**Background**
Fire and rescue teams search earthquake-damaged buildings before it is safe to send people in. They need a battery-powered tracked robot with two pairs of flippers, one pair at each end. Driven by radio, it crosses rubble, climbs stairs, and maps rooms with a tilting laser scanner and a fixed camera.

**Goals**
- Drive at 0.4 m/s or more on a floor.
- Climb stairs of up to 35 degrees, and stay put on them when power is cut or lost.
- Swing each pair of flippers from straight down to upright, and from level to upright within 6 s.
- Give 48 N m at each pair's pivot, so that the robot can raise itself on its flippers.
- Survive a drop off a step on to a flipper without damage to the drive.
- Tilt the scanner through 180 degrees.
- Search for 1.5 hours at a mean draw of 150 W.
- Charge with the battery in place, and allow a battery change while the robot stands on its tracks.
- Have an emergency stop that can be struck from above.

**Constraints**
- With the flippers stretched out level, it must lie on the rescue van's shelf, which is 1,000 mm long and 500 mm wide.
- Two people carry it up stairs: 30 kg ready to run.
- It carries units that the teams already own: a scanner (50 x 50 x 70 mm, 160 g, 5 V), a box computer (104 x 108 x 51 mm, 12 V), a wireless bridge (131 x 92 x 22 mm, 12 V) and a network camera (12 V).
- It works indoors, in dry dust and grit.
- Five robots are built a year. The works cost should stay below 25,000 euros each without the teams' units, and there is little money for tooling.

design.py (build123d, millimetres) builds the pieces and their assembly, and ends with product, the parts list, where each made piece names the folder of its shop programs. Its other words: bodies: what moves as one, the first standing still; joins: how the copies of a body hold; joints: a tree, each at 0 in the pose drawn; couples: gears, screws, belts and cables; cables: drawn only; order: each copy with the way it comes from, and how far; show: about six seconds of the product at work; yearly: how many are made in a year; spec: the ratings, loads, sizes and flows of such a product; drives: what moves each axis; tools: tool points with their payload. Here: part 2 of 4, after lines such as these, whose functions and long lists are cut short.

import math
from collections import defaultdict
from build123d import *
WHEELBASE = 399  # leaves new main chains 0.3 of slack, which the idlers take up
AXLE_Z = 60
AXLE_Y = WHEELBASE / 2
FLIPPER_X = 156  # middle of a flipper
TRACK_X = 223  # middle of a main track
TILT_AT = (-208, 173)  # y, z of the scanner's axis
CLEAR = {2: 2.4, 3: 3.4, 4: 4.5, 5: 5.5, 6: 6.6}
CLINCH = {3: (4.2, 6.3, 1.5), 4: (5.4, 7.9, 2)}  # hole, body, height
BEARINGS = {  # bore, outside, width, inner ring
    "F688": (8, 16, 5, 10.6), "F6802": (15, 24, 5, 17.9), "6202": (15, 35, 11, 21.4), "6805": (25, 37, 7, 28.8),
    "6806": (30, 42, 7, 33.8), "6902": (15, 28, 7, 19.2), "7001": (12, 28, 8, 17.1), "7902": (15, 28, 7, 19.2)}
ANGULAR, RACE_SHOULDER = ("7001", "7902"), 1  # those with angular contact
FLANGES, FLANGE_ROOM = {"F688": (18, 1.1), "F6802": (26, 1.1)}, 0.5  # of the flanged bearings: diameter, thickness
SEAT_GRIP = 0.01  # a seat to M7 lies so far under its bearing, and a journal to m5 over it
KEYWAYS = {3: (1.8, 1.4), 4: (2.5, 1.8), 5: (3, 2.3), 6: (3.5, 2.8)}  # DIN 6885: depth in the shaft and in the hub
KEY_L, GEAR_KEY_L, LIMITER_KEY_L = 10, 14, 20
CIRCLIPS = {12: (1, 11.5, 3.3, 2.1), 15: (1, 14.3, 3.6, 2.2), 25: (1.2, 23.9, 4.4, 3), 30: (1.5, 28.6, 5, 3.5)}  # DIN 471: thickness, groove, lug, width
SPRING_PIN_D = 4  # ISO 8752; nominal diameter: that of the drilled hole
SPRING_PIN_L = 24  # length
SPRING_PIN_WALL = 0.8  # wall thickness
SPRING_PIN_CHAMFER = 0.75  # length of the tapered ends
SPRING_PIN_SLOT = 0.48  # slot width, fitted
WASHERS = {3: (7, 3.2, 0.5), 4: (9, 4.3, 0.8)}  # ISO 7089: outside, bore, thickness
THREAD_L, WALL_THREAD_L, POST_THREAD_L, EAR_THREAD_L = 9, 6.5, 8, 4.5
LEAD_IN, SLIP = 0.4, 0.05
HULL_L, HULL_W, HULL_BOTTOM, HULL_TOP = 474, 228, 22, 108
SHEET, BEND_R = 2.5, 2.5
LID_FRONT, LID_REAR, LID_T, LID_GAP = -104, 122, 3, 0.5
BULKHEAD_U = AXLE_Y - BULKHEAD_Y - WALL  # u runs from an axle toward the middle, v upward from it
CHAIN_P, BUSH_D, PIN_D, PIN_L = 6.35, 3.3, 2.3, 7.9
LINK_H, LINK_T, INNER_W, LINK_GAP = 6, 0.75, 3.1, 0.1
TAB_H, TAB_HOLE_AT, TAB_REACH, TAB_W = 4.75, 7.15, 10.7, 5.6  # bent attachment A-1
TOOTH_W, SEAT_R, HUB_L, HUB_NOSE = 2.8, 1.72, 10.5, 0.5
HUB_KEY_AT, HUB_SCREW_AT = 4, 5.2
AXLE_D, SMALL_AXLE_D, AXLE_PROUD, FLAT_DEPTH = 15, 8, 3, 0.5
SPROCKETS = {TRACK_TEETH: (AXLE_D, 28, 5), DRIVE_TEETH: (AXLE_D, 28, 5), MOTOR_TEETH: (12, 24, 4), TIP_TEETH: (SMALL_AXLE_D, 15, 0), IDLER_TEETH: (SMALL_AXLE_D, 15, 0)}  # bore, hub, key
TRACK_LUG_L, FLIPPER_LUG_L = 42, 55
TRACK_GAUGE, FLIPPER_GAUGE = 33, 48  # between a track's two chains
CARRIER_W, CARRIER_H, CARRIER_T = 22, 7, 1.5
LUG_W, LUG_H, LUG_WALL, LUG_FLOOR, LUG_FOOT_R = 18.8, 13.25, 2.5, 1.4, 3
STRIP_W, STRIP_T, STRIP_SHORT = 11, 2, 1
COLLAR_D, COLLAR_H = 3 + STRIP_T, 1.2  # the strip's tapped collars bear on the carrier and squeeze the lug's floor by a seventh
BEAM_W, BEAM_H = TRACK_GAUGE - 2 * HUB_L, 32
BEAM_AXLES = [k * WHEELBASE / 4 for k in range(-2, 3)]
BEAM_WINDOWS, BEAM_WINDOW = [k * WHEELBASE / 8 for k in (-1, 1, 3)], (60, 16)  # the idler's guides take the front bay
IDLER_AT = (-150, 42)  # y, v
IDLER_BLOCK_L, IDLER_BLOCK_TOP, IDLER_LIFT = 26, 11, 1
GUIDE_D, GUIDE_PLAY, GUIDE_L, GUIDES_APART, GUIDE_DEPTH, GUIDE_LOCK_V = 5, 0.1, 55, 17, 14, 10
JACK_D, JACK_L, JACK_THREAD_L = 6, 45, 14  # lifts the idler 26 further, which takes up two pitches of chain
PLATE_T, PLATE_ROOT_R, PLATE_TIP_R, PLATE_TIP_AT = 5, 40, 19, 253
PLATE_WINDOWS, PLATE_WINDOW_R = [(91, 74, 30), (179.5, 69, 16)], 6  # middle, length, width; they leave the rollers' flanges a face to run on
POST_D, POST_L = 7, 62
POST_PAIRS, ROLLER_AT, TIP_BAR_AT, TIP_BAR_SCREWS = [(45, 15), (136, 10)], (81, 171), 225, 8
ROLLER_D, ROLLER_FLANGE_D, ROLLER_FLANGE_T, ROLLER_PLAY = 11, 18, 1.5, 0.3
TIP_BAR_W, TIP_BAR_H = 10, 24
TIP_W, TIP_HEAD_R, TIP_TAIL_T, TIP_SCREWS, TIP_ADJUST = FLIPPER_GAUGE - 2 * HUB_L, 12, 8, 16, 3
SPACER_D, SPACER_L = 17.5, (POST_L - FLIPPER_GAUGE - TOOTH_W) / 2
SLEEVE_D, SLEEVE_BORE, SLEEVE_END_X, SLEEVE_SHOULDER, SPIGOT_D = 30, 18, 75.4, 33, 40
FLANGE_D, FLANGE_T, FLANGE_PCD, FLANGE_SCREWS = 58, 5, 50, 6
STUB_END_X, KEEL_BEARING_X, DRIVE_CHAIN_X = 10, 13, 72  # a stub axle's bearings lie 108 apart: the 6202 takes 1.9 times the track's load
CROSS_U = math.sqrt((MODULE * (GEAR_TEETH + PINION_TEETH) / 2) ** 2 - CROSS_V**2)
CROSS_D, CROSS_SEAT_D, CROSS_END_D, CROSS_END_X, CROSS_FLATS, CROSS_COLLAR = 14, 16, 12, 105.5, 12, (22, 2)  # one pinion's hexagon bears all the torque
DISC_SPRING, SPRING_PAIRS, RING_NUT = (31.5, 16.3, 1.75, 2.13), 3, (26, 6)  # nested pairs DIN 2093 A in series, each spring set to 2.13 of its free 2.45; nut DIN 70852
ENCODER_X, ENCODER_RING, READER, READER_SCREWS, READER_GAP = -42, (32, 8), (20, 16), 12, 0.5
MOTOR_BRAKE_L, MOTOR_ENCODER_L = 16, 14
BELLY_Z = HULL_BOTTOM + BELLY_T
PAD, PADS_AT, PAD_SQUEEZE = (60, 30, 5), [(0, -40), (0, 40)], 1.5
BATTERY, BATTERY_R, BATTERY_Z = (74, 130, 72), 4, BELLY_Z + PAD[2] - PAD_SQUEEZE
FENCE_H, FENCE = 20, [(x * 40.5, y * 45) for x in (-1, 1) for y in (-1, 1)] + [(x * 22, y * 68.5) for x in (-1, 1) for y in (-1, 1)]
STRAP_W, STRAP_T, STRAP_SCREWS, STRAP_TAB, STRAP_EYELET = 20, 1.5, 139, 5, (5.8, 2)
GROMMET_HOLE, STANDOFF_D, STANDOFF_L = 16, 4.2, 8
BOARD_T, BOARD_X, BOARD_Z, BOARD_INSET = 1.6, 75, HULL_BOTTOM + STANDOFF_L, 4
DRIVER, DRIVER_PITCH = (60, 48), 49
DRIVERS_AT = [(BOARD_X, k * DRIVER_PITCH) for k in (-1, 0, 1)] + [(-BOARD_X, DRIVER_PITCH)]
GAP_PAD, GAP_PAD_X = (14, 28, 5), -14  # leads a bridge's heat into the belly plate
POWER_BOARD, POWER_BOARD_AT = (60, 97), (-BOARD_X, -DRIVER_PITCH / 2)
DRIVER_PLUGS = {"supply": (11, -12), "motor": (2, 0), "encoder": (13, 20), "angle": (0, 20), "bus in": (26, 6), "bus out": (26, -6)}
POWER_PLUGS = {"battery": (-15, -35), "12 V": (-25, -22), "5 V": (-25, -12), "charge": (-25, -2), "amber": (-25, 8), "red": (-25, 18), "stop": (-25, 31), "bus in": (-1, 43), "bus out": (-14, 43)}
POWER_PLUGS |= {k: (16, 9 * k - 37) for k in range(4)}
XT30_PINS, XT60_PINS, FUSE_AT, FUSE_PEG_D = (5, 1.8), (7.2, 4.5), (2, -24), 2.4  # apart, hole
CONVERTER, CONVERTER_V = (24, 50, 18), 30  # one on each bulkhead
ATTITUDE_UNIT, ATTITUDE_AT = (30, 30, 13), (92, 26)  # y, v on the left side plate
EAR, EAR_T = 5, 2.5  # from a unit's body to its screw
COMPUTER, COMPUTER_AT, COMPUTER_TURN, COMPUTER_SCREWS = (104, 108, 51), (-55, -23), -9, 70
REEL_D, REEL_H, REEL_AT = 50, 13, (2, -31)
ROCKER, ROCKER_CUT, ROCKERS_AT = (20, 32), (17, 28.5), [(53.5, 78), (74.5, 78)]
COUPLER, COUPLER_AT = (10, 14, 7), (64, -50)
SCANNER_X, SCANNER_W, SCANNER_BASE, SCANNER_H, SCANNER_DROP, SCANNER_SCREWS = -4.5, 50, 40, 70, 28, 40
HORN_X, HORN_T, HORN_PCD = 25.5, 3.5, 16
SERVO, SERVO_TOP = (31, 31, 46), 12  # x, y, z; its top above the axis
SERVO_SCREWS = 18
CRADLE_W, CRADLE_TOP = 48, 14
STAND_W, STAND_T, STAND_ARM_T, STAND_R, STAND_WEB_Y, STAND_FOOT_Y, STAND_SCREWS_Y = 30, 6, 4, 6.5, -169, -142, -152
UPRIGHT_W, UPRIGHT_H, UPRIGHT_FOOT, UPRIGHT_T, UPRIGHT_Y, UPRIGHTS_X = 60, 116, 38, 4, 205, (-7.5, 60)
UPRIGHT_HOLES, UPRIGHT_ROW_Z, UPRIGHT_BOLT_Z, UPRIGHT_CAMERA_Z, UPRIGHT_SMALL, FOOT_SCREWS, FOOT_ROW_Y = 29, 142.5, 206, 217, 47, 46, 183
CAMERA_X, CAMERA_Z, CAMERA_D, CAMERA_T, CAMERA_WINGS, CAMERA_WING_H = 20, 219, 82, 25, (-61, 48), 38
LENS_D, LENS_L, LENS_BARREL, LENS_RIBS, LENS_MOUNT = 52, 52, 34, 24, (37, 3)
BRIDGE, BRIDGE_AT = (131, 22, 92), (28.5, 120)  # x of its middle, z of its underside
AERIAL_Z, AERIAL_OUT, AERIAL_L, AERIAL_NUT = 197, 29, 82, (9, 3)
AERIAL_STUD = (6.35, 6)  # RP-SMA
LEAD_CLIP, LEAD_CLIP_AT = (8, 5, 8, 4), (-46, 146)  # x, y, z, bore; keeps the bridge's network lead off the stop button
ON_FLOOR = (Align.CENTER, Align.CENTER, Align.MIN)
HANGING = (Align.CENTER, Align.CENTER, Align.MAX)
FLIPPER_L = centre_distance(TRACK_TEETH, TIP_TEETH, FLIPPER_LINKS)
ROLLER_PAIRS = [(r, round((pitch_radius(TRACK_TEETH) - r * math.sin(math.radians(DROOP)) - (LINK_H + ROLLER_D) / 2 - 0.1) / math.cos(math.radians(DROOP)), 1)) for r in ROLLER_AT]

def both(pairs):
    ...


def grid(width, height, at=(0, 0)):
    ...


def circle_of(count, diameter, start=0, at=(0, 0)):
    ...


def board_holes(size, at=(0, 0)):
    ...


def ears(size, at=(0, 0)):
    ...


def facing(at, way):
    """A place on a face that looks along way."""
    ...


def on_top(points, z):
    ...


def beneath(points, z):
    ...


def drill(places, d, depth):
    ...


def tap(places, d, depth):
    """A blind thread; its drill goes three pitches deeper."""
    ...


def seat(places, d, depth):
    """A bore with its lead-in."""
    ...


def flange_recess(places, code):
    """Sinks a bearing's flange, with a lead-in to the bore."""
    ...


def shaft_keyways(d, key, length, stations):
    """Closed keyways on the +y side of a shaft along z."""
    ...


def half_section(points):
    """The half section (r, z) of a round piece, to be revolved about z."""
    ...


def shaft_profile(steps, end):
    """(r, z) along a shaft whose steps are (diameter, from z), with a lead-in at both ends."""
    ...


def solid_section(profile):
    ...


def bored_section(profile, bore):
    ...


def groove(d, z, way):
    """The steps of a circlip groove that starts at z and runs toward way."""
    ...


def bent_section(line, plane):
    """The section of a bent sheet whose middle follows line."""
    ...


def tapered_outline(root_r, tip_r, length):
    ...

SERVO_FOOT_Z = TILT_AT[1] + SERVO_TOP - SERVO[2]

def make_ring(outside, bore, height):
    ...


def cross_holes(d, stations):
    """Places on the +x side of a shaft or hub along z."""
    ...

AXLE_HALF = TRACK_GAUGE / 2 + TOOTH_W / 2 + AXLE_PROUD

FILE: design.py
STUB_CLIPS = [(KEEL_BEARING_X, -1), (KEEL_BEARING_X + BEARINGS["6902"][2], 1)]
STUB_PROFILE = shaft_profile([(AXLE_D, STUB_END_X), *(step for z, way in STUB_CLIPS for step in groove(AXLE_D, z, way))], TRACK_X + AXLE_HALF)
STUB_PINS = cross_holes(AXLE_D, [TRACK_X + side * (TRACK_GAUGE / 2 - HUB_SCREW_AT) for side in (-1, 1)])
STUB_KEYS = [DRIVE_CHAIN_X - HUB_KEY_AT] + [x + side * (gauge / 2 - HUB_KEY_AT) for x, gauge in ((FLIPPER_X, FLIPPER_GAUGE), (TRACK_X, TRACK_GAUGE)) for side in (-1, 1)]
MIDDLE_PROFILE = shaft_profile([(AXLE_D, -AXLE_HALF)], AXLE_HALF)
MIDDLE_KEYS = [side * (TRACK_GAUGE / 2 - HUB_KEY_AT) for side in (-1, 1)]
FLAT_W = 6


def make_stub_axle():
    """z is the distance from the robot's middle."""
    with BuildPart() as axle:
        revolve(solid_section(STUB_PROFILE))
        shaft_keyways(AXLE_D, 5, KEY_L, STUB_KEYS)
        drill(STUB_PINS, SPRING_PIN_D, AXLE_D)
    return axle.part


def make_middle_axle():
    with BuildPart() as axle:
        revolve(solid_section(MIDDLE_PROFILE))
        shaft_keyways(AXLE_D, 5, KEY_L, MIDDLE_KEYS)
    return axle.part


def small_axle_half(gauge):
    return gauge / 2 + TOOTH_W / 2 + 2


def small_axle_profile(gauge):
    return shaft_profile([(SMALL_AXLE_D, -small_axle_half(gauge))], small_axle_half(gauge))


def make_small_axle(gauge):
    with BuildPart() as axle:
        revolve(solid_section(small_axle_profile(gauge)))
        with Locations(*[(0, SMALL_AXLE_D / 2, side * (gauge / 2 - HUB_SCREW_AT)) for side in (-1, 1)]):
            Box(SMALL_AXLE_D, 2 * FLAT_DEPTH, FLAT_W, mode=Mode.SUBTRACT)  # flats for the set screws
    return axle.part


def make_tip_axle():
    return make_small_axle(FLIPPER_GAUGE)


def make_idler_axle():
    return make_small_axle(TRACK_GAUGE)


def bearing_pairs(code, centres, width):
    """One bore through a piece that lies about z = 0, for a flanged bearing flush with each face."""
    drill(on_top(centres, width / 2), BEARINGS[code][1] - SEAT_GRIP, width)
    flange_recess(on_top(centres, width / 2) + beneath(centres, -width / 2), code)


GUIDES_Y = [side * GUIDES_APART / 2 for side in (-1, 1)]
BEAM_GUIDES = [facing((IDLER_AT[0] + y, BEAM_H / 2, 0), (0, 1, 0)) for y in GUIDES_Y]
JACK_THREAD, JACK_MOUTH = (facing((IDLER_AT[0], up * BEAM_H / 2, 0), (0, up, 0)) for up in (1, -1))
GUIDE_LOCK = facing((IDLER_AT[0] + GUIDES_Y[0], GUIDE_LOCK_V, -BEAM_W / 2), (0, 0, -1))


def make_beam():
    with BuildPart() as beam:
        with BuildSketch():
            SlotCenterToCenter(WHEELBASE, BEAM_H)
            with Locations(*[(y, 0) for y in BEAM_WINDOWS]):
                SlotOverall(*BEAM_WINDOW, mode=Mode.SUBTRACT)
        extrude(amount=BEAM_W / 2, both=True)
        bearing_pairs("F6802", [(y, 0) for y in BEAM_AXLES], BEAM_W)
        drill(BEAM_GUIDES, GUIDE_D + GUIDE_PLAY, BEAM_H)
        drill([JACK_THREAD], JACK_D, JACK_THREAD_L)
        drill([JACK_MOUTH], CLEAR[JACK_D], BEAM_H - JACK_THREAD_L)
        drill([GUIDE_LOCK], 4, BEAM_W / 2)
    return beam.part


IDLER_FOOT = BEAM_H / 2 + IDLER_LIFT - IDLER_AT[1]
IDLER_GUIDES = [facing((y, IDLER_FOOT, 0), (0, -1, 0)) for y in GUIDES_Y]


def make_idler_block():
    """Slides on two pins in the beam; a jack screw under it tensions the main track."""
    with BuildPart() as block:
        with BuildSketch() as outline:
            with Locations((0, (IDLER_FOOT + IDLER_BLOCK_TOP) / 2)):
                Rectangle(IDLER_BLOCK_L, IDLER_BLOCK_TOP - IDLER_FOOT)
            fillet(outline.vertices().group_by(Axis.Y)[-1], 6)
        extrude(amount=BEAM_W / 2, both=True)
        bearing_pairs("F688", [(0, 0)], BEAM_W)
        drill(IDLER_GUIDES, GUIDE_D, GUIDE_DEPTH)
    return block.part


# ---- Flippers: x from the pivot to the tip
POSTS = both(POST_PAIRS + ROLLER_PAIRS)
PLATE_SCREWS = POSTS + both([(TIP_BAR_AT, TIP_BAR_SCREWS)])


def make_plate_blank():
    with BuildPart() as blank:
        extrude(tapered_outline(PLATE_ROOT_R, PLATE_TIP_R, PLATE_TIP_AT), amount=PLATE_T / 2, both=True)
        with BuildSketch():
            for x, length, width in PLATE_WINDOWS:
                with Locations((x, 0)):
                    RectangleRounded(length, width, PLATE_WINDOW_R)
        extrude(amount=PLATE_T, both=True, mode=Mode.SUBTRACT)
        drill(on_top(PLATE_SCREWS, PLATE_T / 2), CLEAR[3], PLATE_T)
    return blank.part


def make_inner_plate():
    with BuildPart() as plate:
        add(make_plate_blank())
        seat([Pos(0, 0, PLATE_T / 2), *beneath([(0, 0)], -PLATE_T / 2)], SPIGOT_D + SLIP, PLATE_T)
        drill(on_top(circle_of(FLANGE_SCREWS, FLANGE_PCD), PLATE_T / 2), CLEAR[5], PLATE_T)
    return plate.part


def make_outer_plate():
    with BuildPart() as plate:
        add(make_plate_blank())
        drill([Pos(0, 0, PLATE_T / 2)], BEARINGS["F6802"][1] - SEAT_GRIP, PLATE_T)
        flange_recess(beneath([(0, 0)], -PLATE_T / 2), "F6802")
    return plate.part


POST_PROFILE = shaft_profile([(POST_D, -POST_L / 2)], POST_L / 2)


def make_post():
    with BuildPart() as post:
        revolve(solid_section(POST_PROFILE))
        tap([Pos(0, 0, POST_L / 2), *beneath([(0, 0)], -POST_L / 2)], 3, POST_THREAD_L)
    return post.part


ROLLER_HALF = POST_L / 2 - ROLLER_PLAY
ROLLER_PROFILE = shaft_profile([(ROLLER_FLANGE_D, -ROLLER_HALF), (ROLLER_D, ROLLER_FLANGE_T - ROLLER_HALF), (ROLLER_FLANGE_D, ROLLER_HALF - ROLLER_FLANGE_T)], ROLLER_HALF)


def make_roller():
    with BuildPart() as roller:
        revolve(bored_section(ROLLER_PROFILE, POST_D + 0.3))
    return roller.part


SPACER_PROFILE = [(SPACER_D / 2, 0), (SPACER_D / 2, SPACER_L)]


def make_axle_spacer():
    with BuildPart() as spacer:
        revolve(bored_section(SPACER_PROFILE, AXLE_D + 0.1))
    return spacer.part


TIP_BAR_THREADS = [facing((side * POST_L / 2, 0, up * TIP_BAR_SCREWS), (side, 0, 0)) for side in (-1, 1) for up in (-1, 1)]


def make_tip_bar():
    """x across the flipper, z up."""
    with BuildPart() as bar:
        Box(POST_L, TIP_BAR_W, TIP_BAR_H)
        with Locations((0, 0, -TIP_TAIL_T / 2)):
            Box(TIP_W + 0.2, TIP_BAR_W, TIP_BAR_H, align=ON_FLOOR, mode=Mode.SUBTRACT)
        drill(on_top(circle_of(2, TIP_SCREWS), 0), 4, TIP_BAR_H)
        tap(TIP_BAR_THREADS, 3, POST_THREAD_L)
    return bar.part


TIP_SLOTS_AT = round(TIP_BAR_AT - FLIPPER_L)
TIP_TAIL_L = 11 - TIP_SLOTS_AT


def make_tip_carrier():
    """Holds the tip axle."""
    slots = Plane.XZ
    with BuildPart() as carrier:
        with BuildSketch() as outline:
            Circle(TIP_HEAD_R)
            Rectangle(TIP_TAIL_L, TIP_TAIL_T, align=(Align.MAX, Align.CENTER))
            fillet(outline.vertices().filter_by(lambda v: -TIP_HEAD_R < v.X < 0), 5.5)
        extrude(amount=TIP_W / 2, both=True)
        bearing_pairs("F688", [(0, 0)], TIP_W)
        with BuildSketch(slots):
            with Locations(*circle_of(2, TIP_SCREWS, 90, (TIP_SLOTS_AT, 0))):
                SlotCenterToCenter(2 * TIP_ADJUST, CLEAR[4])
        extrude(amount=TIP_TAIL_T, both=True, mode=Mode.SUBTRACT)
    return carrier.part


# ---- Lugs: x across the track, z outward
def lug_screws(gauge):
    return circle_of(2, gauge - 2 * TAB_HOLE_AT)


def make_carrier(length, gauge):
    with BuildPart() as carrier:
        with BuildSketch(Plane.YZ):
            Rectangle(CARRIER_W, CARRIER_H, align=(Align.CENTER, Align.MIN))
            with Locations((0, CARRIER_T)):
                Rectangle(CARRIER_W - 2 * CARRIER_T, CARRIER_H, align=(Align.CENTER, Align.MIN), mode=Mode.SUBTRACT)
        extrude(amount=length / 2, both=True)
        drill(on_top(lug_screws(gauge), CARRIER_T), CLEAR[3], CARRIER_T)
    return carrier.part


def lug_section(inset, floor):
    """The D of a lug, or of its hollow."""
    r = LUG_W / 2 - inset
    with BuildSketch(Plane.YZ) as section:
        with BuildLine():
            Polyline((-r, LUG_H - LUG_W / 2), (-r, floor), (r, floor), (r, LUG_H - LUG_W / 2))
            ThreePointArc((r, LUG_H - LUG_W / 2), (0, LUG_H - inset), (-r, LUG_H - LUG_W / 2))
        make_face()
        fillet(section.vertices().group_by(Axis.Y)[0], max(LUG_FOOT_R - inset, 1))
    return section.sketch


def make_lug(length, gauge):
    with BuildPart() as lug:
        extrude(lug_section(0, 0), amount=length / 2, both=True)
        extrude(lug_section(LUG_WALL, LUG_FLOOR), amount=length / 2, both=True, mode=Mode.SUBTRACT)
        drill(on_top(lug_screws(gauge), LUG_FLOOR), COLLAR_D + 0.2, LUG_FLOOR)
    return lug.part


def make_strip(length, gauge):
    with BuildPart() as strip:
        Box(length - STRIP_SHORT, STRIP_W, STRIP_T, align=ON_FLOOR)
        with Locations(*on_top(lug_screws(gauge), STRIP_T)):
            Cylinder(COLLAR_D / 2, COLLAR_H, align=ON_FLOOR)
        drill(on_top(lug_screws(gauge), STRIP_T + COLLAR_H), 3, STRIP_T + COLLAR_H)
    return strip.part


def make_track_carrier():
    return make_carrier(TRACK_LUG_L, TRACK_GAUGE)


def make_flipper_carrier():
    return make_carrier(FLIPPER_LUG_L, FLIPPER_GAUGE)


def make_track_lug():
    return make_lug(TRACK_LUG_L, TRACK_GAUGE)


def make_flipper_lug():
    return make_lug(FLIPPER_LUG_L, FLIPPER_GAUGE)


def make_track_strip():
    return make_strip(TRACK_LUG_L, TRACK_GAUGE)


def make_flipper_strip():
    return make_strip(FLIPPER_LUG_L, FLIPPER_GAUGE)


# ---- Middle bay
def make_battery_pad():
    with BuildPart() as pad:
        with BuildSketch():
            RectangleRounded(*PAD[:2], 5)
        extrude(amount=PAD[2])
    return pad.part


def make_board(size, sockets):
    """sockets: the pins, place and turn of each."""
    with BuildPart() as board:
        with BuildSketch():
            Rectangle(*size)
            with Locations(*board_holes(size)):
                Circle(1.6, mode=Mode.SUBTRACT)
            for (apart, hole), at, turn in sockets:
                with Locations(*circle_of(2, apart, turn, at)):
                    Circle(hole / 2, mode=Mode.SUBTRACT)
        extrude(amount=BOARD_T)
    return board.part


def make_driver_board():
    return make_board(DRIVER, [(XT30_PINS, DRIVER_PLUGS[name], 90) for name in ("supply", "motor")])


def make_power_board():
    with BuildPart() as board:
        add(make_board(POWER_BOARD, [(XT60_PINS, POWER_PLUGS["battery"], 0), *((XT30_PINS, POWER_PLUGS[k], 0) for k in range(len(DRIVERS_AT)))]))
        drill(on_top([FUSE_AT], BOARD_T), FUSE_PEG_D, BOARD_T)
    return board.part


# ---- Sensor brackets
STAND_TIP_Y = TILT_AT[0] - SERVO[1] / 2 + 2
STAND_CORNERS = [(STAND_WEB_Y, HULL_TOP + STAND_T), (STAND_WEB_Y - STAND_T, SERVO_FOOT_Z - STAND_ARM_T)]  # the inner ones
CRADLE_LINE = [(SCANNER_X - SCANNER_W / 2 + 1, -SCANNER_DROP - SHEET / 2), (HORN_X - SHEET / 2, -SCANNER_DROP - SHEET / 2), (HORN_X - SHEET / 2, CRADLE_TOP)]
SCANNER_FEET = [(SCANNER_X - SCANNER_SCREWS / 2 + 4, -SCANNER_SCREWS / 2 + 4), (SCANNER_X + SCANNER_SCREWS / 2 - 4, SCANNER_SCREWS / 2 - 4)]
STAND_HOLES = [facing((y, z, side * SERVO_SCREWS / 2), (0, 1, 0)) for side in (-1, 1) for y, z in ((STAND_SCREWS_Y, HULL_TOP + STAND_T), *circle_of(2, SERVO_SCREWS, 0, (TILT_AT[0], SERVO_FOOT_Z)))]
HORN_SCREWS = [facing((HORN_X, y, z), (1, 0, 0)) for y, z in circle_of(4, HORN_PCD)]
UPRIGHT_ROWS = [(UPRIGHT_HOLES, UPRIGHT_ROW_Z, 7), (UPRIGHT_SMALL, UPRIGHT_ROW_Z, CLEAR[3]), (UPRIGHT_HOLES, UPRIGHT_BOLT_Z, CLEAR[4]), (UPRIGHT_HOLES, UPRIGHT_CAMERA_Z, CLEAR[4])]  # apart, z, diameter
UPRIGHT_DRILLING = [([facing((side * apart / 2, 0, z - HULL_TOP), (0, 1, 0)) for side in (-1, 1)], d) for apart, z, d in UPRIGHT_ROWS]
UPRIGHT_DRILLING += [(beneath(circle_of(2, apart, 0, (0, FOOT_ROW_Y - UPRIGHT_Y)), 0), d) for apart, d in ((FOOT_SCREWS, CLEAR[4]), (UPRIGHT_HOLES, 6))]


def make_servo_stand():
    """A Z from the deck to the servo's foot."""
    (web, foot), (front, arm) = STAND_CORNERS
    with BuildPart() as stand:
        with BuildSketch() as outline:
            Polygon((STAND_FOOT_Y, HULL_TOP), (STAND_FOOT_Y, foot), (web, foot), (web, SERVO_FOOT_Z), (STAND_TIP_Y, SERVO_FOOT_Z), (STAND_TIP_Y, arm), (front, arm), (front, HULL_TOP), align=None)
            fillet([outline.vertices().sort_by_distance(corner)[0] for corner in STAND_CORNERS], STAND_R)
        extrude(amount=STAND_W / 2, both=True)
        drill(STAND_HOLES, CLEAR[3], STAND_T)
    return stand.part


def make_cradle():
    """The tilt axis is x."""
    with BuildPart() as cradle:
        extrude(bent_section(CRADLE_LINE, Plane.XZ), amount=CRADLE_W / 2, both=True)
        drill(on_top(SCANNER_FEET, -SCANNER_DROP), CLEAR[3], SHEET)
        drill(HORN_SCREWS, CLEAR[2], SHEET)
    return cradle.part


def make_upright():
    """Its heel lies on x at the deck; the foot points to the front."""
    with BuildPart() as upright:
        with BuildSketch(Plane.YZ):
            Rectangle(UPRIGHT_T, UPRIGHT_H, align=(Align.MAX, Align.MIN))
            Rectangle(UPRIGHT_FOOT, UPRIGHT_T, align=(Align.MAX, Align.MIN))
        extrude(amount=UPRIGHT_W / 2, both=True)
        for places, d in UPRIGHT_DRILLING:
            drill(places, d, UPRIGHT_T)
    return upright.part


# ---- Standard parts
def socket(across_flats, top, depth):
    with BuildSketch(Plane.XY.offset(top)) as hexagon:
        RegularPolygon(across_flats / 2, 6, major_radius=False)
    extrude(hexagon.sketch, amount=-depth, mode=Mode.SUBTRACT)


def shank(d, length):
    return [(0, -length), (0.38 * d, -length), (d / 2, 0.12 * d - length)]


def make_cap_screw(d, length):
    head, key = {2: (3.8, 1.5), 3: (5.5, 2.5), 4: (7, 3)}[d]
    with BuildPart() as screw:
        revolve(half_section([*shank(d, length), (d / 2, 0), (head / 2, 0), (head / 2, 0.9 * d), (0.45 * head, d), (0, d)]))
        socket(key, d, 0.55 * d)
    return screw.part


def make_button_screw(d, length):
    head, key, h = 1.9 * d, {3: 2, 4: 2.5, 5: 3}[d], 0.55 * d
    with BuildPart() as screw:
        revolve(half_section([*shank(d, length), (d / 2, 0), (head / 2, 0), (head / 2, 0.15 * h), (0.44 * head, 0.5 * h), (0.24 * head, h), (0, h)]))
        socket(key, h, 0.6 * h)
    return screw.part


def make_countersunk_screw(d, length):
    with BuildPart() as screw:
        revolve(half_section([*shank(d, length), (d / 2, -0.62 * d), (1.12 * d, 0), (0, 0)]))
        socket({3: 2, 4: 2.5}[d], 0, 0.44 * d)
    return screw.part


def make_hexagon_screw(d, length):
    with BuildPart() as screw:
        revolve(half_section([*shank(d, length), (d / 2, 0), (0, 0)]))
        with BuildSketch():
            RegularPolygon(0.875 * d, 6, major_radius=False)
        extrude(amount=0.7 * d)
    return screw.part


def make_set_screw(d, length):
    with BuildPart() as screw:
        revolve(half_section([*shank(d, length), (d / 2, 0), (0, 0)]))
        socket(d / 2, 0, 0.39 * length)
    return screw.part


def make_dowel(d, length):
    with BuildPart() as dowel:
        revolve(solid_section(shaft_profile([(d, 0)], length)))
    return dowel.part


def make_spring_pin_pin():
    with BuildPart() as pin:
        with Locations((0, 0, -SPRING_PIN_L / 2)):
            Cylinder(SPRING_PIN_D / 2, SPRING_PIN_L)
            chamfer(pin.edges().filter_by(GeomType.CIRCLE), SPRING_PIN_CHAMFER, 0.5 * SPRING_PIN_WALL)
            Cylinder(SPRING_PIN_D / 2 - SPRING_PIN_WALL, SPRING_PIN_L, mode=Mode.SUBTRACT)
        with Locations((0, -SPRING_PIN_D / 2, -SPRING_PIN_L / 2)):
            Box(SPRING_PIN_SLOT, SPRING_PIN_D, SPRING_PIN_L, mode=Mode.SUBTRACT)
    return pin.part


def make_key(width, length):
    with BuildPart() as key:
        with BuildSketch():
            SlotOverall(length, width)
        extrude(amount=width)
    return key.part


def make_circlip(d):
    t, bottom, lug, width = CIRCLIPS[d]
    with BuildPart() as clip:
        with BuildSketch():
            with Locations((0, 0.2 * width)):
                Circle(bottom / 2 + 0.8 * width)
            Rectangle(3 * lug, d, align=(Align.CENTER, Align.MAX))
            Circle(bottom / 2 + lug, mode=Mode.INTERSECT)
            Circle(bottom / 2, mode=Mode.SUBTRACT)
            Rectangle(lug, d, align=(Align.CENTER, Align.MAX), mode=Mode.SUBTRACT)
            with Locations(*circle_of(2, 2 * lug, 0, (0, -math.sqrt(((bottom + lug) / 2) ** 2 - lug**2)))):
                Circle(lug / 5, mode=Mode.SUBTRACT)
        extrude(amount=t)
    return clip.part


def make_inner_ring(code):
    """With angular contact, its high shoulder lies on z = 0 and the thrust goes toward +z."""
    bore, _, w, ring = BEARINGS[code]
    with BuildPart() as inner:
        add(make_ring(ring, bore, w))
        if code in ANGULAR:
            add(make_ring(ring + 2 * RACE_SHOULDER, bore, w / 2))
    return inner.part


def make_outer_ring(code):
    """With the seals, which lie 0.3 below its faces."""
    _, d, w, ring = BEARINGS[code]
    seal, lip = ring / 2 + 0.1, d / 2 - (d - ring) / 4
    with BuildPart() as outer:
        revolve(half_section([(seal, 0.3), (lip, 0.3), (lip, 0), (d / 2, 0), (d / 2, w), (lip, w), (lip, w - 0.3), (seal, w - 0.3)]))
        if code in ANGULAR:
            Cylinder(seal + RACE_SHOULDER, w / 2 + SLIP, align=ON_FLOOR, mode=Mode.SUBTRACT)
        if code in FLANGES:
            flange, t = FLANGES[code]
            revolve(half_section([(lip, w - t), (flange / 2, w - t), (flange / 2, w), (lip, w)]))
    return outer.part


def make_clinch_nut(d):
    hole, body, h = CLINCH[d]
    with BuildPart() as nut:
        revolve(half_section([(d / 2, -0.9), (hole / 2, -0.9), (hole / 2, 0), (body / 2, 0), (body / 2, h), (d / 2, h)]))
    return nut.part


def make_fence_post():
    flats = 5.5
    with BuildPart() as post:
        Cylinder(0.59 * flats, FENCE_H, align=ON_FLOOR)
        chamfer(post.edges().filter_by(GeomType.CIRCLE), 0.08 * flats)
        with BuildSketch():
            RegularPolygon(flats / 2, 6, major_radius=False, rotation=30)
        extrude(amount=FENCE_H, mode=Mode.INTERSECT)
        Cylinder(1.5, FENCE_H, align=ON_FLOOR, mode=Mode.SUBTRACT)
    return post.part


def make_gap_pad():
    with BuildPart() as pad:
        Box(*GAP_PAD, align=ON_FLOOR)
    return pad.part


def make_disc_spring():
    outside, inside, t, h = DISC_SPRING
    with BuildPart() as spring:
        revolve(half_section([(outside / 2, 0), (outside / 2, t), (inside / 2, h), (inside / 2, h - t)]))
    return spring.part


def make_ring_nut():
    d, h = RING_NUT
    with BuildPart() as nut:
        revolve(half_section([(CROSS_SEAT_D / 2, 0), (d / 2 - 2, 0), (d / 2, 1.2), (d / 2, h), (CROSS_SEAT_D / 2, h)]))
        with PolarLocations(d / 2, 4):
            Box(4, 4, 2 * h, mode=Mode.SUBTRACT)
    return nut.part


def make_grommet(panel, lip):
    r = GROMMET_HOLE / 2
    with BuildPart() as grommet:
        revolve(half_section([(r - 2, -2), (r + lip - 0.5, -2), (r + lip, 0), (r, 0), (r, panel), (r + 2.5, panel), (r + 2, panel + 2), (r - 2, panel + 2)]))
    return grommet.part


def make_eye_bolt():
    with BuildPart() as eye:
        revolve(half_section([*shank(3, 8), (1.5, 0), (3.5, 0), (3.5, 1.5), (2, 3), (0, 3)]))
        with Locations(facing((0, 0, 8), (1, 0, 0))):
            Torus(5, 1.5)
    return eye.part


def make_link(outer, tab=0):
    """One link of the chain; tab is the side (1 or -1 in z) of a bent attachment."""
    inside = INNER_W / 2 + (LINK_T + LINK_GAP if outer else 0)
    with BuildPart() as link:
        with BuildSketch(Plane.XY.offset(inside), Plane.XY.offset(-inside - LINK_T)):
            SlotCenterToCenter(CHAIN_P, LINK_H)
        extrude(amount=LINK_T)
        with Locations(*circle_of(2, CHAIN_P)):
            if outer:
                Cylinder(PIN_D / 2, PIN_L)
            else:
                Cylinder(BUSH_D / 2, INNER_W)
                Cylinder(PIN_D / 2 + 0.08, PIN_L, mode=Mode.SUBTRACT)
        if tab:
            with Locations((0, TAB_H / 2, tab * (inside + LINK_T / 2))):
                Box(TAB_W, TAB_H, LINK_T)
            with Locations((0, TAB_H - LINK_T / 2, tab * (inside + TAB_REACH) / 2)):
                Box(TAB_W, LINK_T, TAB_REACH - inside)
            drill([facing((0, TAB_H, tab * TAB_HOLE_AT), (0, 1, 0))], CLEAR[3], LINK_T)
    return link.part.solid()


def make_chain(loop, lugs=(0,), tab=0):
    inner, outer, carrying = make_link(False), make_link(True), make_link(True, tab)
    return Part(Compound([(carrying if k in lugs else inner if (k - lugs[0]) % 2 else outer).moved(place) for k, place in enumerate(loop)]).wrapped)


# ---- Bought units
# Sockets: the place on a unit's case, and the plug's nose (width, height)
PLUG_DEPTH, PLUG_L, PORT_PITCH = 6, 22, 9
USB, LAN, JACK, XT60, XT30, CRIMP, WIDE_CRIMP = (12, 4.5), (11.7, 8), (5.5, 5.5), (15.5, 8), (9, 4), (6, 3.5), (16, 3.5)
PLUGS = {USB: "USB plug", LAN: "Network plug", JACK: "Supply plug", XT60: "Battery plug", XT30: "Drive plug", CRIMP: "Crimp plug", WIDE_CRIMP: "Scanner plug"}
SMALL_PLUG_L, HEADER_H, PLUG_WALL = {XT30: 12, CRIMP: 5, WIDE_CRIMP: 5}, {XT60: 16, XT30: 11}, 0.6


def port(x, y, z, way):
    return Location(Plane((x, y, z), x_dir=(0, 1, 0) if way[0] else (1, 0, 0), z_dir=way))


def port_row(middle, names):
    """Sockets for crimp plugs, side by side along x of middle."""
    return {name: (middle * Pos((k - (len(names) - 1) / 2) * PORT_PITCH, 0), CRIMP) for k, name in enumerate(names)}


def make_nose(nose):
    with BuildPart() as tip:
        if nose is JACK:
            Cylinder(nose[0] / 2, PLUG_DEPTH, align=HANGING)
        else:
            Box(*nose, PLUG_DEPTH, align=HANGING)
        if nose in (XT60, *SMALL_PLUG_L):
            chamfer(tip.edges().filter_by(Axis.Z).group_by(Axis.X)[0], nose[1] / 4)  # it fits one way only
    return tip.part


def sockets(ports):
    for place, nose in ports:
        add(place * make_nose(nose), mode=Mode.SUBTRACT)


def motor_holes(motor):
    return circle_of(4, motor["pcd"], 45)


def motor_ports(motor):
    """On the side of the encoder's cap; the brake's wires lie in the encoder's lead."""
    z = -motor["gear"] - motor["can"] - MOTOR_BRAKE_L - MOTOR_ENCODER_L / 2
    return {name: (port(x, motor["d"] / 2, z, (0, 1, 0)) * Rot(0, 0, 90), nose) for name, x, nose in (("motor", 4, XT30), ("encoder", -4, CRIMP))}


def make_gear_motor(motor):
    """Gearhead, motor, spring-applied brake and encoder; the flange lies on z = 0."""
    r, gear, back = motor["d"] / 2, -motor["gear"], -motor["gear"] - motor["can"]
    brake, boss = back - MOTOR_BRAKE_L, motor["boss"] / 2 - 0.02
    end = brake - MOTOR_ENCODER_L
    with BuildPart() as case:
        revolve(solid_section([(r - 4, end), (r - 3, end + 1), (r - 3, brake), (r - 1, brake), (r - 1, back), (r - 1.5, back), (r - 0.5, back + 1), (r - 0.5, gear), (r, gear), (r, -0.4), (r - 0.4, 0), (boss, 0), (boss, 2)]))
        with Locations((0, r / 2, (brake + end) / 2)):
            Box(15, r, MOTOR_ENCODER_L - 3)
        sockets(motor_ports(motor).values())
        drill(on_top(motor_holes(motor), 0), motor["screw"], 8)
        drill([Pos(0, 0, 2)], motor["shaft"] + 0.2, 10)
        drill([Pos(0, 0, SLIP - 6)], motor["shaft"] + 2.2, 2 + 2 * SLIP)
    return case.part


def make_motor_shaft(motor):
    """Its collar lies behind the gearhead's bearing."""
    with BuildPart() as shaft:
        revolve(solid_section(shaft_profile([(motor["shaft"] + 2, -8), (motor["shaft"], -6)], motor["out"])))
        shaft_keyways(motor["shaft"], motor["key"], KEY_L, [motor["key_at"]])
    return shaft.part

READER_L = BULKHEAD_U - CROSS_U - ENCODER_RING[0] / 2 - READER_GAP
READER_PORTS = port_row(port(0, READER[1] / 2, 12, (0, 1, 0)), ["angle"])
CONVERTER_PORTS = {
    volts: port_row(Pos(0, 0, CONVERTER[2]) * Rot(0, 0, 90), names) for volts, names in (("12 V", ["servo", "computer", "camera", "bridge", "in"]), ("5 V", ["in", "scanner", "attitude"]))}
ATTITUDE_PORTS = port_row(port(0, ATTITUDE_UNIT[1] / 2, 9, (0, 1, 0)), ["supply", "bus in", "bus out"])


def make_encoder_reader():
    with BuildPart() as reader:
        Box(*READER, READER_L, align=ON_FLOOR)
        chamfer(reader.edges().group_by(Axis.Z)[-1], 2)
        drill(beneath(circle_of(2, READER_SCREWS), 0), 3, 8)
        sockets(READER_PORTS.values())
    return reader.part


def make_potted_unit(size, ports):
    with BuildPart() as unit:
        Box(*size, align=ON_FLOOR)
        fillet(unit.edges().filter_by(Axis.Z), 2)
        with BuildSketch():
            SlotCenterToCenter(size[1] + 2 * EAR, 9, rotation=90)
        extrude(amount=EAR_T)
        drill(on_top(ears(size), EAR_T), CLEAR[3], EAR_T)
        sockets(ports.values())
    return unit.part


COMPUTER_PORTS = {
    "scanner": (port(30, -COMPUTER[1] / 2, 27, (0, -1, 0)), USB), "spare": (port(30, -COMPUTER[1] / 2, 35, (0, -1, 0)), USB), "drives": (port(38, COMPUTER[1] / 2, 18, (0, 1, 0)), USB),
    "network": (port(15, COMPUTER[1] / 2, 30, (0, 1, 0)), LAN), "supply": (port(-30, COMPUTER[1] / 2, 20, (0, 1, 0)), JACK), "sensors": (port(COMPUTER[0] / 2, 18, 30, (1, 0, 0)), CRIMP)}
COMPUTER_LAMPS = {name: port(x, -COMPUTER[1] / 2, 28, (0, -1, 0)) for name, x in (("Computer lamp", -4), ("Computer disk lamp", -10))}


BATTERY_PORTS = {"out": (Location(Plane((-28, -BATTERY[1] / 2 - 6.5, 58), x_dir=(0, 0, 1), z_dir=(-1, 0, 0))), XT60)}


def make_battery():
    with BuildPart() as battery:
        Box(*BATTERY, align=ON_FLOOR)
        fillet(battery.edges(), BATTERY_R)
        with Locations(BATTERY_PORTS["out"][0]):
            Box(19, 13, 14, align=HANGING)
        sockets(BATTERY_PORTS.values())
    return battery.part


def make_strap():
    """Its two halves close over the battery by hook and loop; the tabs lie on z = 0."""
    length, height = BATTERY[1], BATTERY_Z + BATTERY[2] - BELLY_Z
    with BuildPart() as strap:
        with BuildSketch(Plane.YZ):
            RectangleRounded(length + 2 * STRAP_T, 2 * (height + STRAP_T), BATTERY_R + STRAP_T)
            Rectangle(STRAP_SCREWS + 2 * STRAP_TAB, 2 * STRAP_T)
            RectangleRounded(length, 2 * height, BATTERY_R, mode=Mode.SUBTRACT)
        extrude(amount=STRAP_W / 2, both=True)
        split(bisect_by=Plane.XY)
        with Locations(*circle_of(2, STRAP_SCREWS, 90)):
            Cylinder(STRAP_EYELET[0] / 2, STRAP_EYELET[1], align=ON_FLOOR)
            Cylinder(CLEAR[3] / 2, STRAP_EYELET[1], align=ON_FLOOR, mode=Mode.SUBTRACT)
    return strap.part


# Charge socket GX16; the panel's back lies on its flange, at z = 0
GX_RING = 2  # pins on the circle
GX_PC = 7.6  # pins' circle
GX_PIND = 2  # pin diameter
GX_THREAD = 16  # thread, pitch 1 mm
GX_FRONT = 11.5  # from the panel's back to the front end
GX_FLANGE = 19  # flange diameter
GX_FT = 2.5  # flange thickness
GX_REAR = 16  # diameter behind the flange
GX_BACK = 7.5  # from the panel's back to the insert's end
GX_CUP = 4.5  # length of the solder cups
GX_L = 23.5  # length overall
GX_INSIDE = 13.2  # bore for the plug
GX_NUT = 18  # nut across flats
GX_NUTT = 2  # nut thickness


def make_gx_shell():
    with BuildPart() as shell:
        with BuildSketch(Plane.XY.offset(-GX_BACK)):
            Circle(GX_REAR / 2)
        extrude(amount=GX_BACK)
        with BuildSketch(Plane.XY.offset(-GX_FT)):
            Circle(GX_FLANGE / 2)
        extrude(amount=GX_FT)
        with BuildSketch():
            Circle(GX_THREAD / 2)
        extrude(amount=GX_FRONT)
        chamfer(shell.faces().sort_by(Axis.Z)[-1].edges(), 0.4)
        Cylinder(GX_INSIDE / 2, 3 * GX_L, mode=Mode.SUBTRACT)
        with Locations((0, GX_INSIDE / 2, 0)):  # the slot for the plug's key
            Box(2.2, 1.2, GX_FRONT + 1, align=(Align.CENTER, Align.CENTER, Align.MIN), mode=Mode.SUBTRACT)
    return shell.part


def make_gx_insert():
    with BuildPart() as insert:
        with Locations((0, 0, -GX_BACK)):
            Cylinder(GX_INSIDE / 2, GX_BACK + 1, align=(Align.CENTER, Align.CENTER, Align.MIN))
        with PolarLocations(GX_PC / 2, GX_RING, start_angle=90 + 180 / GX_RING):
            Cylinder(GX_PIND / 2, 3 * GX_L, mode=Mode.SUBTRACT)
    return insert.part


def make_gx_pins():
    with BuildPart() as pins:
        with BuildSketch(Plane.XY.offset(-GX_BACK - GX_CUP)) as ends:
            with PolarLocations(GX_PC / 2, GX_RING, start_angle=90 + 180 / GX_RING):
                Circle(GX_PIND / 2)
        extrude(amount=GX_L - 2)
        chamfer(pins.faces().group_by(Axis.Z)[-1].edges(), 0.2 * GX_PIND)
        with BuildSketch(Plane.XY.offset(-GX_BACK - GX_CUP)):  # hollow ends for the solder
            with PolarLocations(GX_PC / 2, GX_RING, start_angle=90 + 180 / GX_RING):
                Circle(0.32 * GX_PIND)
        extrude(amount=GX_CUP - 0.5, mode=Mode.SUBTRACT)
    return pins.part


def make_gx_nut():
    with BuildPart() as nut:
        with BuildSketch(Plane.XY.offset(2)):
            RegularPolygon(GX_NUT / 2, 6, major_radius=False)
            Circle(GX_THREAD / 2 + 0.04, mode=Mode.SUBTRACT)
        extrude(amount=GX_NUTT)
    return nut.part


def make_thin_nut(flats, bore, height):
    with BuildPart() as nut:
        with BuildSketch():
            RegularPolygon(flats / 2, 6, major_radius=False)
            Circle(bore / 2, mode=Mode.SUBTRACT)
        extrude(amount=height)
    return nut.part


def make_computer():
    w, d, h = COMPUTER
    with BuildPart() as computer:
        Box(w, d, h, align=ON_FLOOR)
        fillet(computer.edges().filter_by(Axis.Y), 2)
        with Locations((0, -d / 2, h / 2), (0, d / 2, h / 2)):
            Box(w - 4, 2, h - 4, mode=Mode.SUBTRACT)  # the end panels lie inside the rim
        with Locations((0, 0, h / 2)):
            Box(w - 5, d, h - 5)
        with Locations((-8, -d / 2, 19)):
            Box(44, 8, 3.5, mode=Mode.SUBTRACT)  # card slot
        drill([port(x, -d / 2, z, (0, -1, 0)) for x, z in ((-37, 29), (-44, 8), (44, 8), (-44, 43), (44, 43))], 4, 1.5)  # audio jack, panel screws
        drill(COMPUTER_LAMPS.values(), 5, 2)
        sockets(COMPUTER_PORTS.values())
        drill(beneath(grid(COMPUTER_SCREWS, COMPUTER_SCREWS), 0), 3, 7)
    return computer.part


def make_lamp():
    with BuildPart() as lamp:
        revolve(solid_section([(2.5, -2), (2.5, 0.5), (1.5, 1.5)]))
    return lamp.part


def make_plug(nose):
    with BuildPart() as plug:
        add(make_nose(nose))
        if nose is JACK:
            revolve(solid_section([(4, 0), (4, 14), (2.5, 15), (2, PLUG_L)]))
        elif nose in SMALL_PLUG_L:
            Box(nose[0] + 2 * PLUG_WALL, nose[1] + 2 * PLUG_WALL, SMALL_PLUG_L[nose], align=ON_FLOOR)
            chamfer(plug.edges().group_by(Axis.Z)[-1], PLUG_WALL)
        else:
            Box(nose[0] + 3, nose[1] + 3, 15, align=ON_FLOOR)
            chamfer(plug.edges().group_by(Axis.Z)[-1], 2)
            Cone(2.7, 2.2, PLUG_L, align=ON_FLOOR)
    return plug.part


def make_header(nose):
    """A board's upright socket."""
    with BuildPart() as header:
        Box(nose[0] + 2 * PLUG_WALL, nose[1] + 2 * PLUG_WALL, HEADER_H[nose], align=ON_FLOOR)
        sockets([(Pos(0, 0, HEADER_H[nose]), nose)])
    return header.part


COUPLER_PORTS = {name: (port(0, way * COUPLER[1] / 2, COUPLER[2] / 2, (0, way, 0)), CRIMP) for name, way in (("servo", -1), ("supply", 1))}


def make_coupler():
    with BuildPart() as coupler:
        Box(*COUPLER, align=ON_FLOOR)
        chamfer(coupler.edges().group_by(Axis.Z)[-1], 0.6)
        sockets(COUPLER_PORTS.values())
    return coupler.part


def make_lead_clip():
    """Stands on the deck; the lead runs through it along y."""
    w, d, h, bore = LEAD_CLIP
    with BuildPart() as clip:
        Box(w, d, h, align=ON_FLOOR)
        drill([facing((0, -d / 2, h / 2), (0, -1, 0))], bore, d)
    return clip.part


def make_reel():
    r = REEL_D / 2
    with BuildPart() as reel:
        revolve(solid_section([(r - 1, 0), (r, 1), (r, 3), (r - 2, 3), (r - 2, 6), (r - 1, 6), (r - 1.5, 9), (r - 4, REEL_H - 1), (r - 8, REEL_H), (7, REEL_H), (5, REEL_H - 1.5)]))
    return reel.part


def make_rocker_housing():
    w, l = ROCKER_CUT
    with BuildPart() as housing:
        Box(*ROCKER, 2, align=ON_FLOOR)
        chamfer(housing.edges().group_by(Axis.Z)[-1], 0.6)
        Box(w - 0.3, l - 0.3, 14, align=HANGING)
        with BuildSketch(Plane.YZ):
            Polygon((l / 2 - 0.2, -LID_T), (l / 2 + 0.5, -LID_T), (l / 2 - 0.2, -10), align=None)
            mirror(about=Plane.YZ)
        extrude(amount=4, both=True)  # snap wedges
        with Locations((0, 0, -2)):
            Box(w - 2, l - 4, 5, align=ON_FLOOR, mode=Mode.SUBTRACT)
        with Locations(*[(0, y, -14) for y in (-9, 0)]):
            Box(6.3, 0.8, 7, align=HANGING)
    return housing.part


def make_rocker():
    w, l = ROCKER_CUT[0] / 2 - 1.1, ROCKER_CUT[1] / 2 - 2.1
    with BuildPart() as rocker:
        with BuildSketch(Plane.YZ):
            Polygon((-l, -2), (l, -2), (l - 1, 7), (0, 3.5), (-l, 2.6), align=None)
        extrude(amount=w, both=True)
    return rocker.part


def make_stop_body():
    with BuildPart() as body:
        revolve(solid_section([(7.5, -17), (8, -16), (8, 0), (13, 0), (13, 9), (11, 11)]))
        drill([Pos(0, 0, 11)], 14.2, 9)
        with GridLocations(6, 8, 2, 2), Locations((0, 0, -17)):
            Box(0.5, 2.8, 4, align=HANGING)
    return body.part


def make_stop_head():
    with BuildPart() as head:
        revolve(solid_section([(7, 7), (7, 17), (17, 19), (20, 22), (20, 31), (18, 33.5), (10, 35)]))
    return head.part


SERVO_PORTS = port_row(port(SERVO[0] / 2 - 1, SERVO[1] / 2, -8, (0, 1, 0)), ["bus", "supply"])


def make_servo():
    """The output turns about x; the horn's side lies on x = 0."""
    w, d, h = SERVO
    with BuildPart() as servo:
        with BuildSketch(Plane.YZ) as outline:
            with Locations((0, SERVO_TOP - h / 2)):
                Rectangle(d, h)
            chamfer(outline.vertices().group_by(Axis.Y)[-1], 6)
            fillet(outline.vertices(), 1.5)
        extrude(amount=w)
        with Locations(*[(x, side * d / 2, SERVO_TOP - h / 2) for x in (5, w - 7) for side in (-1, 1)]):
            Box(0.6, 1, h, mode=Mode.SUBTRACT)  # seams of the case
        drill([facing((0, 0, 0), (-1, 0, 0))], 8.2, 5)
        sockets(SERVO_PORTS.values())
        drill(beneath(grid(SERVO_SCREWS, SERVO_SCREWS, (w / 2, 0)), SERVO_TOP - h), 3, 7)
    return servo.part


def make_servo_horn():
    with BuildPart() as horn:
        revolve(solid_section([(4, -HORN_T - 5), (4, 0.5 - HORN_T), (11, 0.5 - HORN_T), (11, 0)]))
        drill(on_top(circle_of(4, HORN_PCD), 0), 2, HORN_T)
    return horn.part


def make_servo_plug():
    with BuildPart() as plug:
        Box(7, 13, 4, align=ON_FLOOR)
        chamfer(plug.edges().group_by(Axis.Z)[-1], 0.5)
    return plug.part


SCANNER_PORTS = {"data": (port(-SCANNER_W / 2, -14, 7, (-1, 0, 0)), USB), "supply": (port(-SCANNER_W / 2, 12, 7, (-1, 0, 0)), WIDE_CRIMP)}


def make_scanner_base():
    with BuildPart() as base:
        with BuildSketch():
            RectangleRounded(SCANNER_W, SCANNER_W, 3)
        extrude(amount=SCANNER_BASE - 2)
        sockets(SCANNER_PORTS.values())
        drill(beneath([(x - SCANNER_X, y) for x, y in SCANNER_FEET], 0), 3, 4.5)
    return base.part


def make_scanner_window():
    low, mid = SCANNER_BASE, (SCANNER_BASE + SCANNER_H) / 2 - 2
    with BuildPart() as head:
        with BuildSketch(Plane.XY.offset(low - 2)):
            RectangleRounded(SCANNER_W, SCANNER_W, 3)
        extrude(amount=2)
        revolve(solid_section([(21.5, low), (21.2, mid), (20.2, mid + 1), (20, SCANNER_H - 1)]))
        with Locations((0, 21, low)):
            Box(14, 7, 22, align=ON_FLOOR)  # the blind back
        drill(on_top(grid(SCANNER_W - 8, SCANNER_W - 8), low), 3.5, 1)
    return head.part


def make_scanner_cap():
    with BuildPart() as cap:
        revolve(solid_section([(20, SCANNER_H - 1), (19.5, SCANNER_H), (17.5, SCANNER_H), (17.5, SCANNER_H - 0.3)]))
    return cap.part


# The camera looks along its z; its back lies on z = 0
CAMERA_PORTS = {"network": (Location(Plane((-3, CAMERA_D / 2 - 1, 13), x_dir=(1, 0, 0), z_dir=(0, 1, 0))), LAN), "supply": (facing((20, CAMERA_D / 2 - 5, 15), (0, 1, 0)), JACK)}
CAMERA_LAMP = Pos(-48, 11, CAMERA_T - 3)
CAMERA_SCREWS = [(x - side * UPRIGHT_HOLES / 2 - CAMERA_X, UPRIGHT_CAMERA_Z - CAMERA_Z) for x, side in zip(UPRIGHTS_X, (-1, 1))]


def make_camera():
    r, (left, right) = CAMERA_D / 2, CAMERA_WINGS
    with BuildPart() as camera:
        revolve(solid_section([(r, 0), (r, CAMERA_T - 4), (r - 3, CAMERA_T - 1), (r - 16, CAMERA_T + 1)]))
        with BuildSketch() as wings:
            with Locations(((left + right) / 2, 4)):
                RectangleRounded(right - left, CAMERA_WING_H, 4)
            with Locations((-30, 26)):
                RectangleRounded(20, 20, 4)  # shoulder over the card slot
            with Locations((20, r - 12)):
                Rectangle(14, 14)  # boss of the supply jack
        extrude(amount=CAMERA_T - 3)
        with Locations(CAMERA_PORTS["network"][0]):
            Box(18, 14, 4, align=ON_FLOOR, mode=Mode.SUBTRACT)
        with Locations(CAMERA_PORTS["supply"][0]):
            Cylinder(4.5, 8, align=ON_FLOOR, mode=Mode.SUBTRACT)
        sockets(CAMERA_PORTS.values())
        drill([CAMERA_LAMP], 5, 2)
        drill(beneath(CAMERA_SCREWS, 0), 4, 9)
    return camera.part


def make_lens():
    r, b = LENS_D / 2, LENS_BARREL / 2
    with BuildPart() as lens:
        revolve(solid_section([(b, 0), (b, 6), (b - 1, 6), (b - 1, 12), (b + 1, 12), (b + 1, 20), (b, 20), (b, 27), (r - 4, 36), (r - 1, 37), (r - 1, 43), (r, 43), (r, LENS_L - 1), (r - 1, LENS_L), (r - 3, LENS_L), (r - 4, LENS_L - 2), (b - 1, LENS_L - 3), (b - 1, LENS_L - 5)]))
        with Locations((0, 0, 16)), PolarLocations(b + 1, LENS_RIBS):
            Box(1, 1.5, 8, mode=Mode.SUBTRACT)  # ribs of the focusing ring
    return lens.part


def make_lens_glass():
    r = LENS_BARREL / 2 - 1.1
    with BuildPart() as glass:
        with BuildSketch(Plane.XZ):
            with BuildLine():
                Polyline((0, 5), (0, 0), (r, 0), (r, 1))
                TangentArc((0, 5), (r, 1), tangent=(1, 0))
            make_face()
        revolve()
    return glass.part


BRIDGE_PORTS = {"network": (port(-BRIDGE[0] / 2, 8, 45, (-1, 0, 0)), LAN), "supply": (port(-BRIDGE[0] / 2, 8, 8, (-1, 0, 0)), JACK), "camera": (port(-BRIDGE[0] / 2, 8, 62, (-1, 0, 0)), LAN)}
AERIAL_PORT = port(-BRIDGE[0] / 2, 8, AERIAL_Z - BRIDGE_AT[1], (-1, 0, 0))
BRIDGE_SCREWS = [(UPRIGHTS_X[0] - UPRIGHT_SMALL / 2, UPRIGHT_ROW_Z, 3), (UPRIGHTS_X[1] + UPRIGHT_SMALL / 2, UPRIGHT_ROW_Z, 3), (UPRIGHTS_X[1] + UPRIGHT_HOLES / 2, UPRIGHT_BOLT_Z, 4)]


def make_bridge():
    with BuildPart() as bridge:
        Box(*BRIDGE, align=(Align.CENTER, Align.MIN, Align.MIN))
        fillet(bridge.edges().filter_by(Axis.X), 3)
        sockets(BRIDGE_PORTS.values())
        drill([AERIAL_PORT], *AERIAL_STUD)
        for x, z, d in BRIDGE_SCREWS:
            drill([facing((x - BRIDGE_AT[0], 0, z - BRIDGE_AT[1]), (0, -1, 0))], d, 9)
    return bridge.part


def make_aerial():
    with BuildPart() as aerial:
        with Locations(facing((-AERIAL_NUT[1], 0, 0), (-1, 0, 0))):
            Cylinder(4.5, AERIAL_OUT - AERIAL_NUT[1], align=ON_FLOOR)
            Cylinder(AERIAL_STUD[0] / 2, AERIAL_STUD[1] + AERIAL_NUT[1], align=HANGING)
        with Locations((-AERIAL_OUT, 0, -6)):
            Cone(5.2, 3.8, AERIAL_L + 6, align=ON_FLOOR)
        fillet(aerial.edges().group_by(Axis.Z)[-1], 2.5)
    return aerial.part


# ---- Layout: every copy with its place, its body and its step in the order of assembly
PLACES, BODIES, JOINS, JOINTS, COUPLES, DRIVES, ORDER = defaultdict(list), defaultdict(list, hull=[]), [], [], [], [], []
ENDS = {"front": Location(), "rear": Rot(0, 0, 180)}
CORNERS = [("front", 1, "left"), ("front", -1, "right"), ("rear", 1, "right"), ("rear", -1, "left")]  # end, side in its module, side of the robot
SCREWS = {"Cap": "ISO4762", "Button": "ISO7380", "Countersunk": "ISO10642", "Hexagon": "ISO4017", "Set": "ISO4026"}
UP, DOWN = (0, 0, 1), (0, 0, -1)


def point(place, at=(0, 0, 0)):
    return [round(v, 3) for v in (place * Pos(*at)).position]


def direction(place, way=UP):
    return [round(v, 5) + 0 for v in (place * Pos(*way)).position - place.position]


def across(x, u=0, v=0, way=1, turn=0):
    """A place in the front module whose z runs across the robot, turned about +x."""
    return Location(Plane((x, u - AXLE_Y, AXLE_Z + v), x_dir=(0, way, 0), z_dir=(way, 0, 0))) * Rot(0, 0, way * turn)


def copy(piece, place, body):
    PLACES[piece].append(place)
    BODIES[body].append(name := f"{piece}-{len(PLACES[piece])}")
    return name


def step(steps, names, way, travel, **more):
    steps.append({"put": names, "from": way, "travel": travel, **more} if steps else {"put": names})


def fit(steps, piece, places, body="hull", way=UP, travel=20):
    """Copies that come from way, in their own coordinates; those that come alike share a step."""
    names, alike = [], defaultdict(list)
    for place in places:
        names.append(copy(piece, place, body))
        alike[tuple(direction(place, way))].append(names[-1])
    for world, together in alike.items():
        step(steps, together, list(world), travel)
    return names


def one(steps, piece, place, body="hull", way=UP, travel=20, join=None):
    name = fit(steps, piece, [place], body, way, travel)[0]
    if join:
        JOINS.append([name, *join])
    return name


def screws(steps, kind, d, length, places, body="hull", washer=False, dry=False, deep=0):
    """Screws are coated with thread lock, but for the dry ones in covers and plastics; deep is the way down to their seat."""
    if washer:
        fit(steps, f"Washer M{d}", places, body, travel=deep + 2)
        places = [place * Pos(0, 0, WASHERS[d][2]) for place in places]
    return fit(steps, f"{kind} screw M{d}x{length}" + ("" if dry else ", thread lock"), places, body, travel=deep + length + 1)


def group(steps, name, inner, way, travel, **more):
    steps.append({"group": name, "steps": inner})
    steps.append({"put": ["@" + name], "from": way, "travel": travel, **more} if any("put" in s for s in steps) else {"put": ["@" + name]})


def bearing(steps, code, place, housing, outer_body, inner_body, way=UP, travel=None):
    """Both rings in one step, the outer pressed into housing if there is one; gives the inner."""
    outer, inner = copy(f"Bearing {code} outer ring", place, outer_body), copy(f"Bearing {code} inner ring", place, inner_body)
    step(steps, [outer, inner], direction(place, way), travel or BEARINGS[code][2] + 2)
    if housing:
        JOINS.append([outer, housing, "press"])
    return inner


def pressed(rings, shaft):
    JOINS.extend([ring, shaft, "press"] for ring in rings)


def axle_in_bearings(steps, piece, place, body, half, code, housing, housing_body, width):
    """An axle that reaches half to each side, in a flanged bearing in each face of housing. It is pressed into the first while an anvil
    backs that inner ring; the second then goes on under a sleeve that bears on both its rings, with axle and housing on the anvil."""
    depth = width / 2 - BEARINGS[code][2]
    first = bearing(steps, code, place * beneath([(0, 0)], -depth)[0], housing, housing_body, body)
    axle = one(steps, piece, place, body, travel=half + width / 2 + 2)
    pressed([first, bearing(steps, code, place * Pos(0, 0, depth), housing, housing_body, body, travel=half - depth + 2)], axle)


def key(steps, shaft_place, d, width, length, z, body):
    place = shaft_place * Location(Plane((0, d / 2 - KEYWAYS[width][0], z), x_dir=(0, 0, 1), z_dir=(0, 1, 0)))
    return one(steps, f"Key {width}x{width}x{length}", place, body, travel=KEYWAYS[width][0] + 0.5)


def circlip(steps, d, place, body, shaft, travel, way=UP):
    return one(steps, f"Circlip {d}", place, body, way, travel, (shaft, "snap"))


def set_screw(steps, teeth, place, body):
    """It bears on a sprocket's key, or on its shaft's flat."""
    bore, _, width = SPROCKETS[teeth]
    size, floor = (4, bore / 2 - KEYWAYS[width][0] + width) if width else (3, bore / 2 - FLAT_DEPTH)
    screws(steps, "Set", size, 4, [place * facing((0, floor + 4, HUB_SCREW_AT), (0, 1, 0))], body)


def sprocket(steps, piece, teeth, shaft_place, z, hub, body, way, travel):
    """A sprocket on its shaft, with the hub toward hub and coming from way (1 or -1 along the shaft); key first, set screw last."""
    bore, _, width = SPROCKETS[teeth]
    place = shaft_place * Pos(0, 0, z) * Rot(0, 90 - 90 * hub, 0)
    if width:
        key(steps, shaft_place, bore, width, KEY_L, z + hub * HUB_KEY_AT, body)
    name = one(steps, piece, place, body, (0, 0, way * hub), travel)
    if piece == "End sprocket":
        one(steps, "Spring pin", place * port(SPRING_PIN_L / 2, 0, HUB_SCREW_AT, (1, 0, 0)), body, travel=SPRING_PIN_L + 3, join=(name, "press"))
    set_screw(steps, teeth, place, body)
    return name


def plug(steps, place, nose, unit, body="hull"):
    one(steps, PLUGS[nose], place, body, travel=PLUG_DEPTH + 1, join=(unit, "press"))
    return place * Pos(0, 0, SMALL_PLUG_L.get(nose, PLUG_L))


def plugs(steps, unit, frame, ports, body="hull"):
    """Fills a unit's sockets, and notes where each lead leaves its plug."""
    LEADS.update({(unit, name): plug(steps, frame * place, nose, unit, body) for name, (place, nose) in ports.items() if name != "spare"})


def hinge(body, on, place, axis=(1, 0, 0), **more):
    JOINTS.append({"name": body, "type": "hinge", "on": on, "moves": body, "at": point(place), "axis": list(axis), **more})
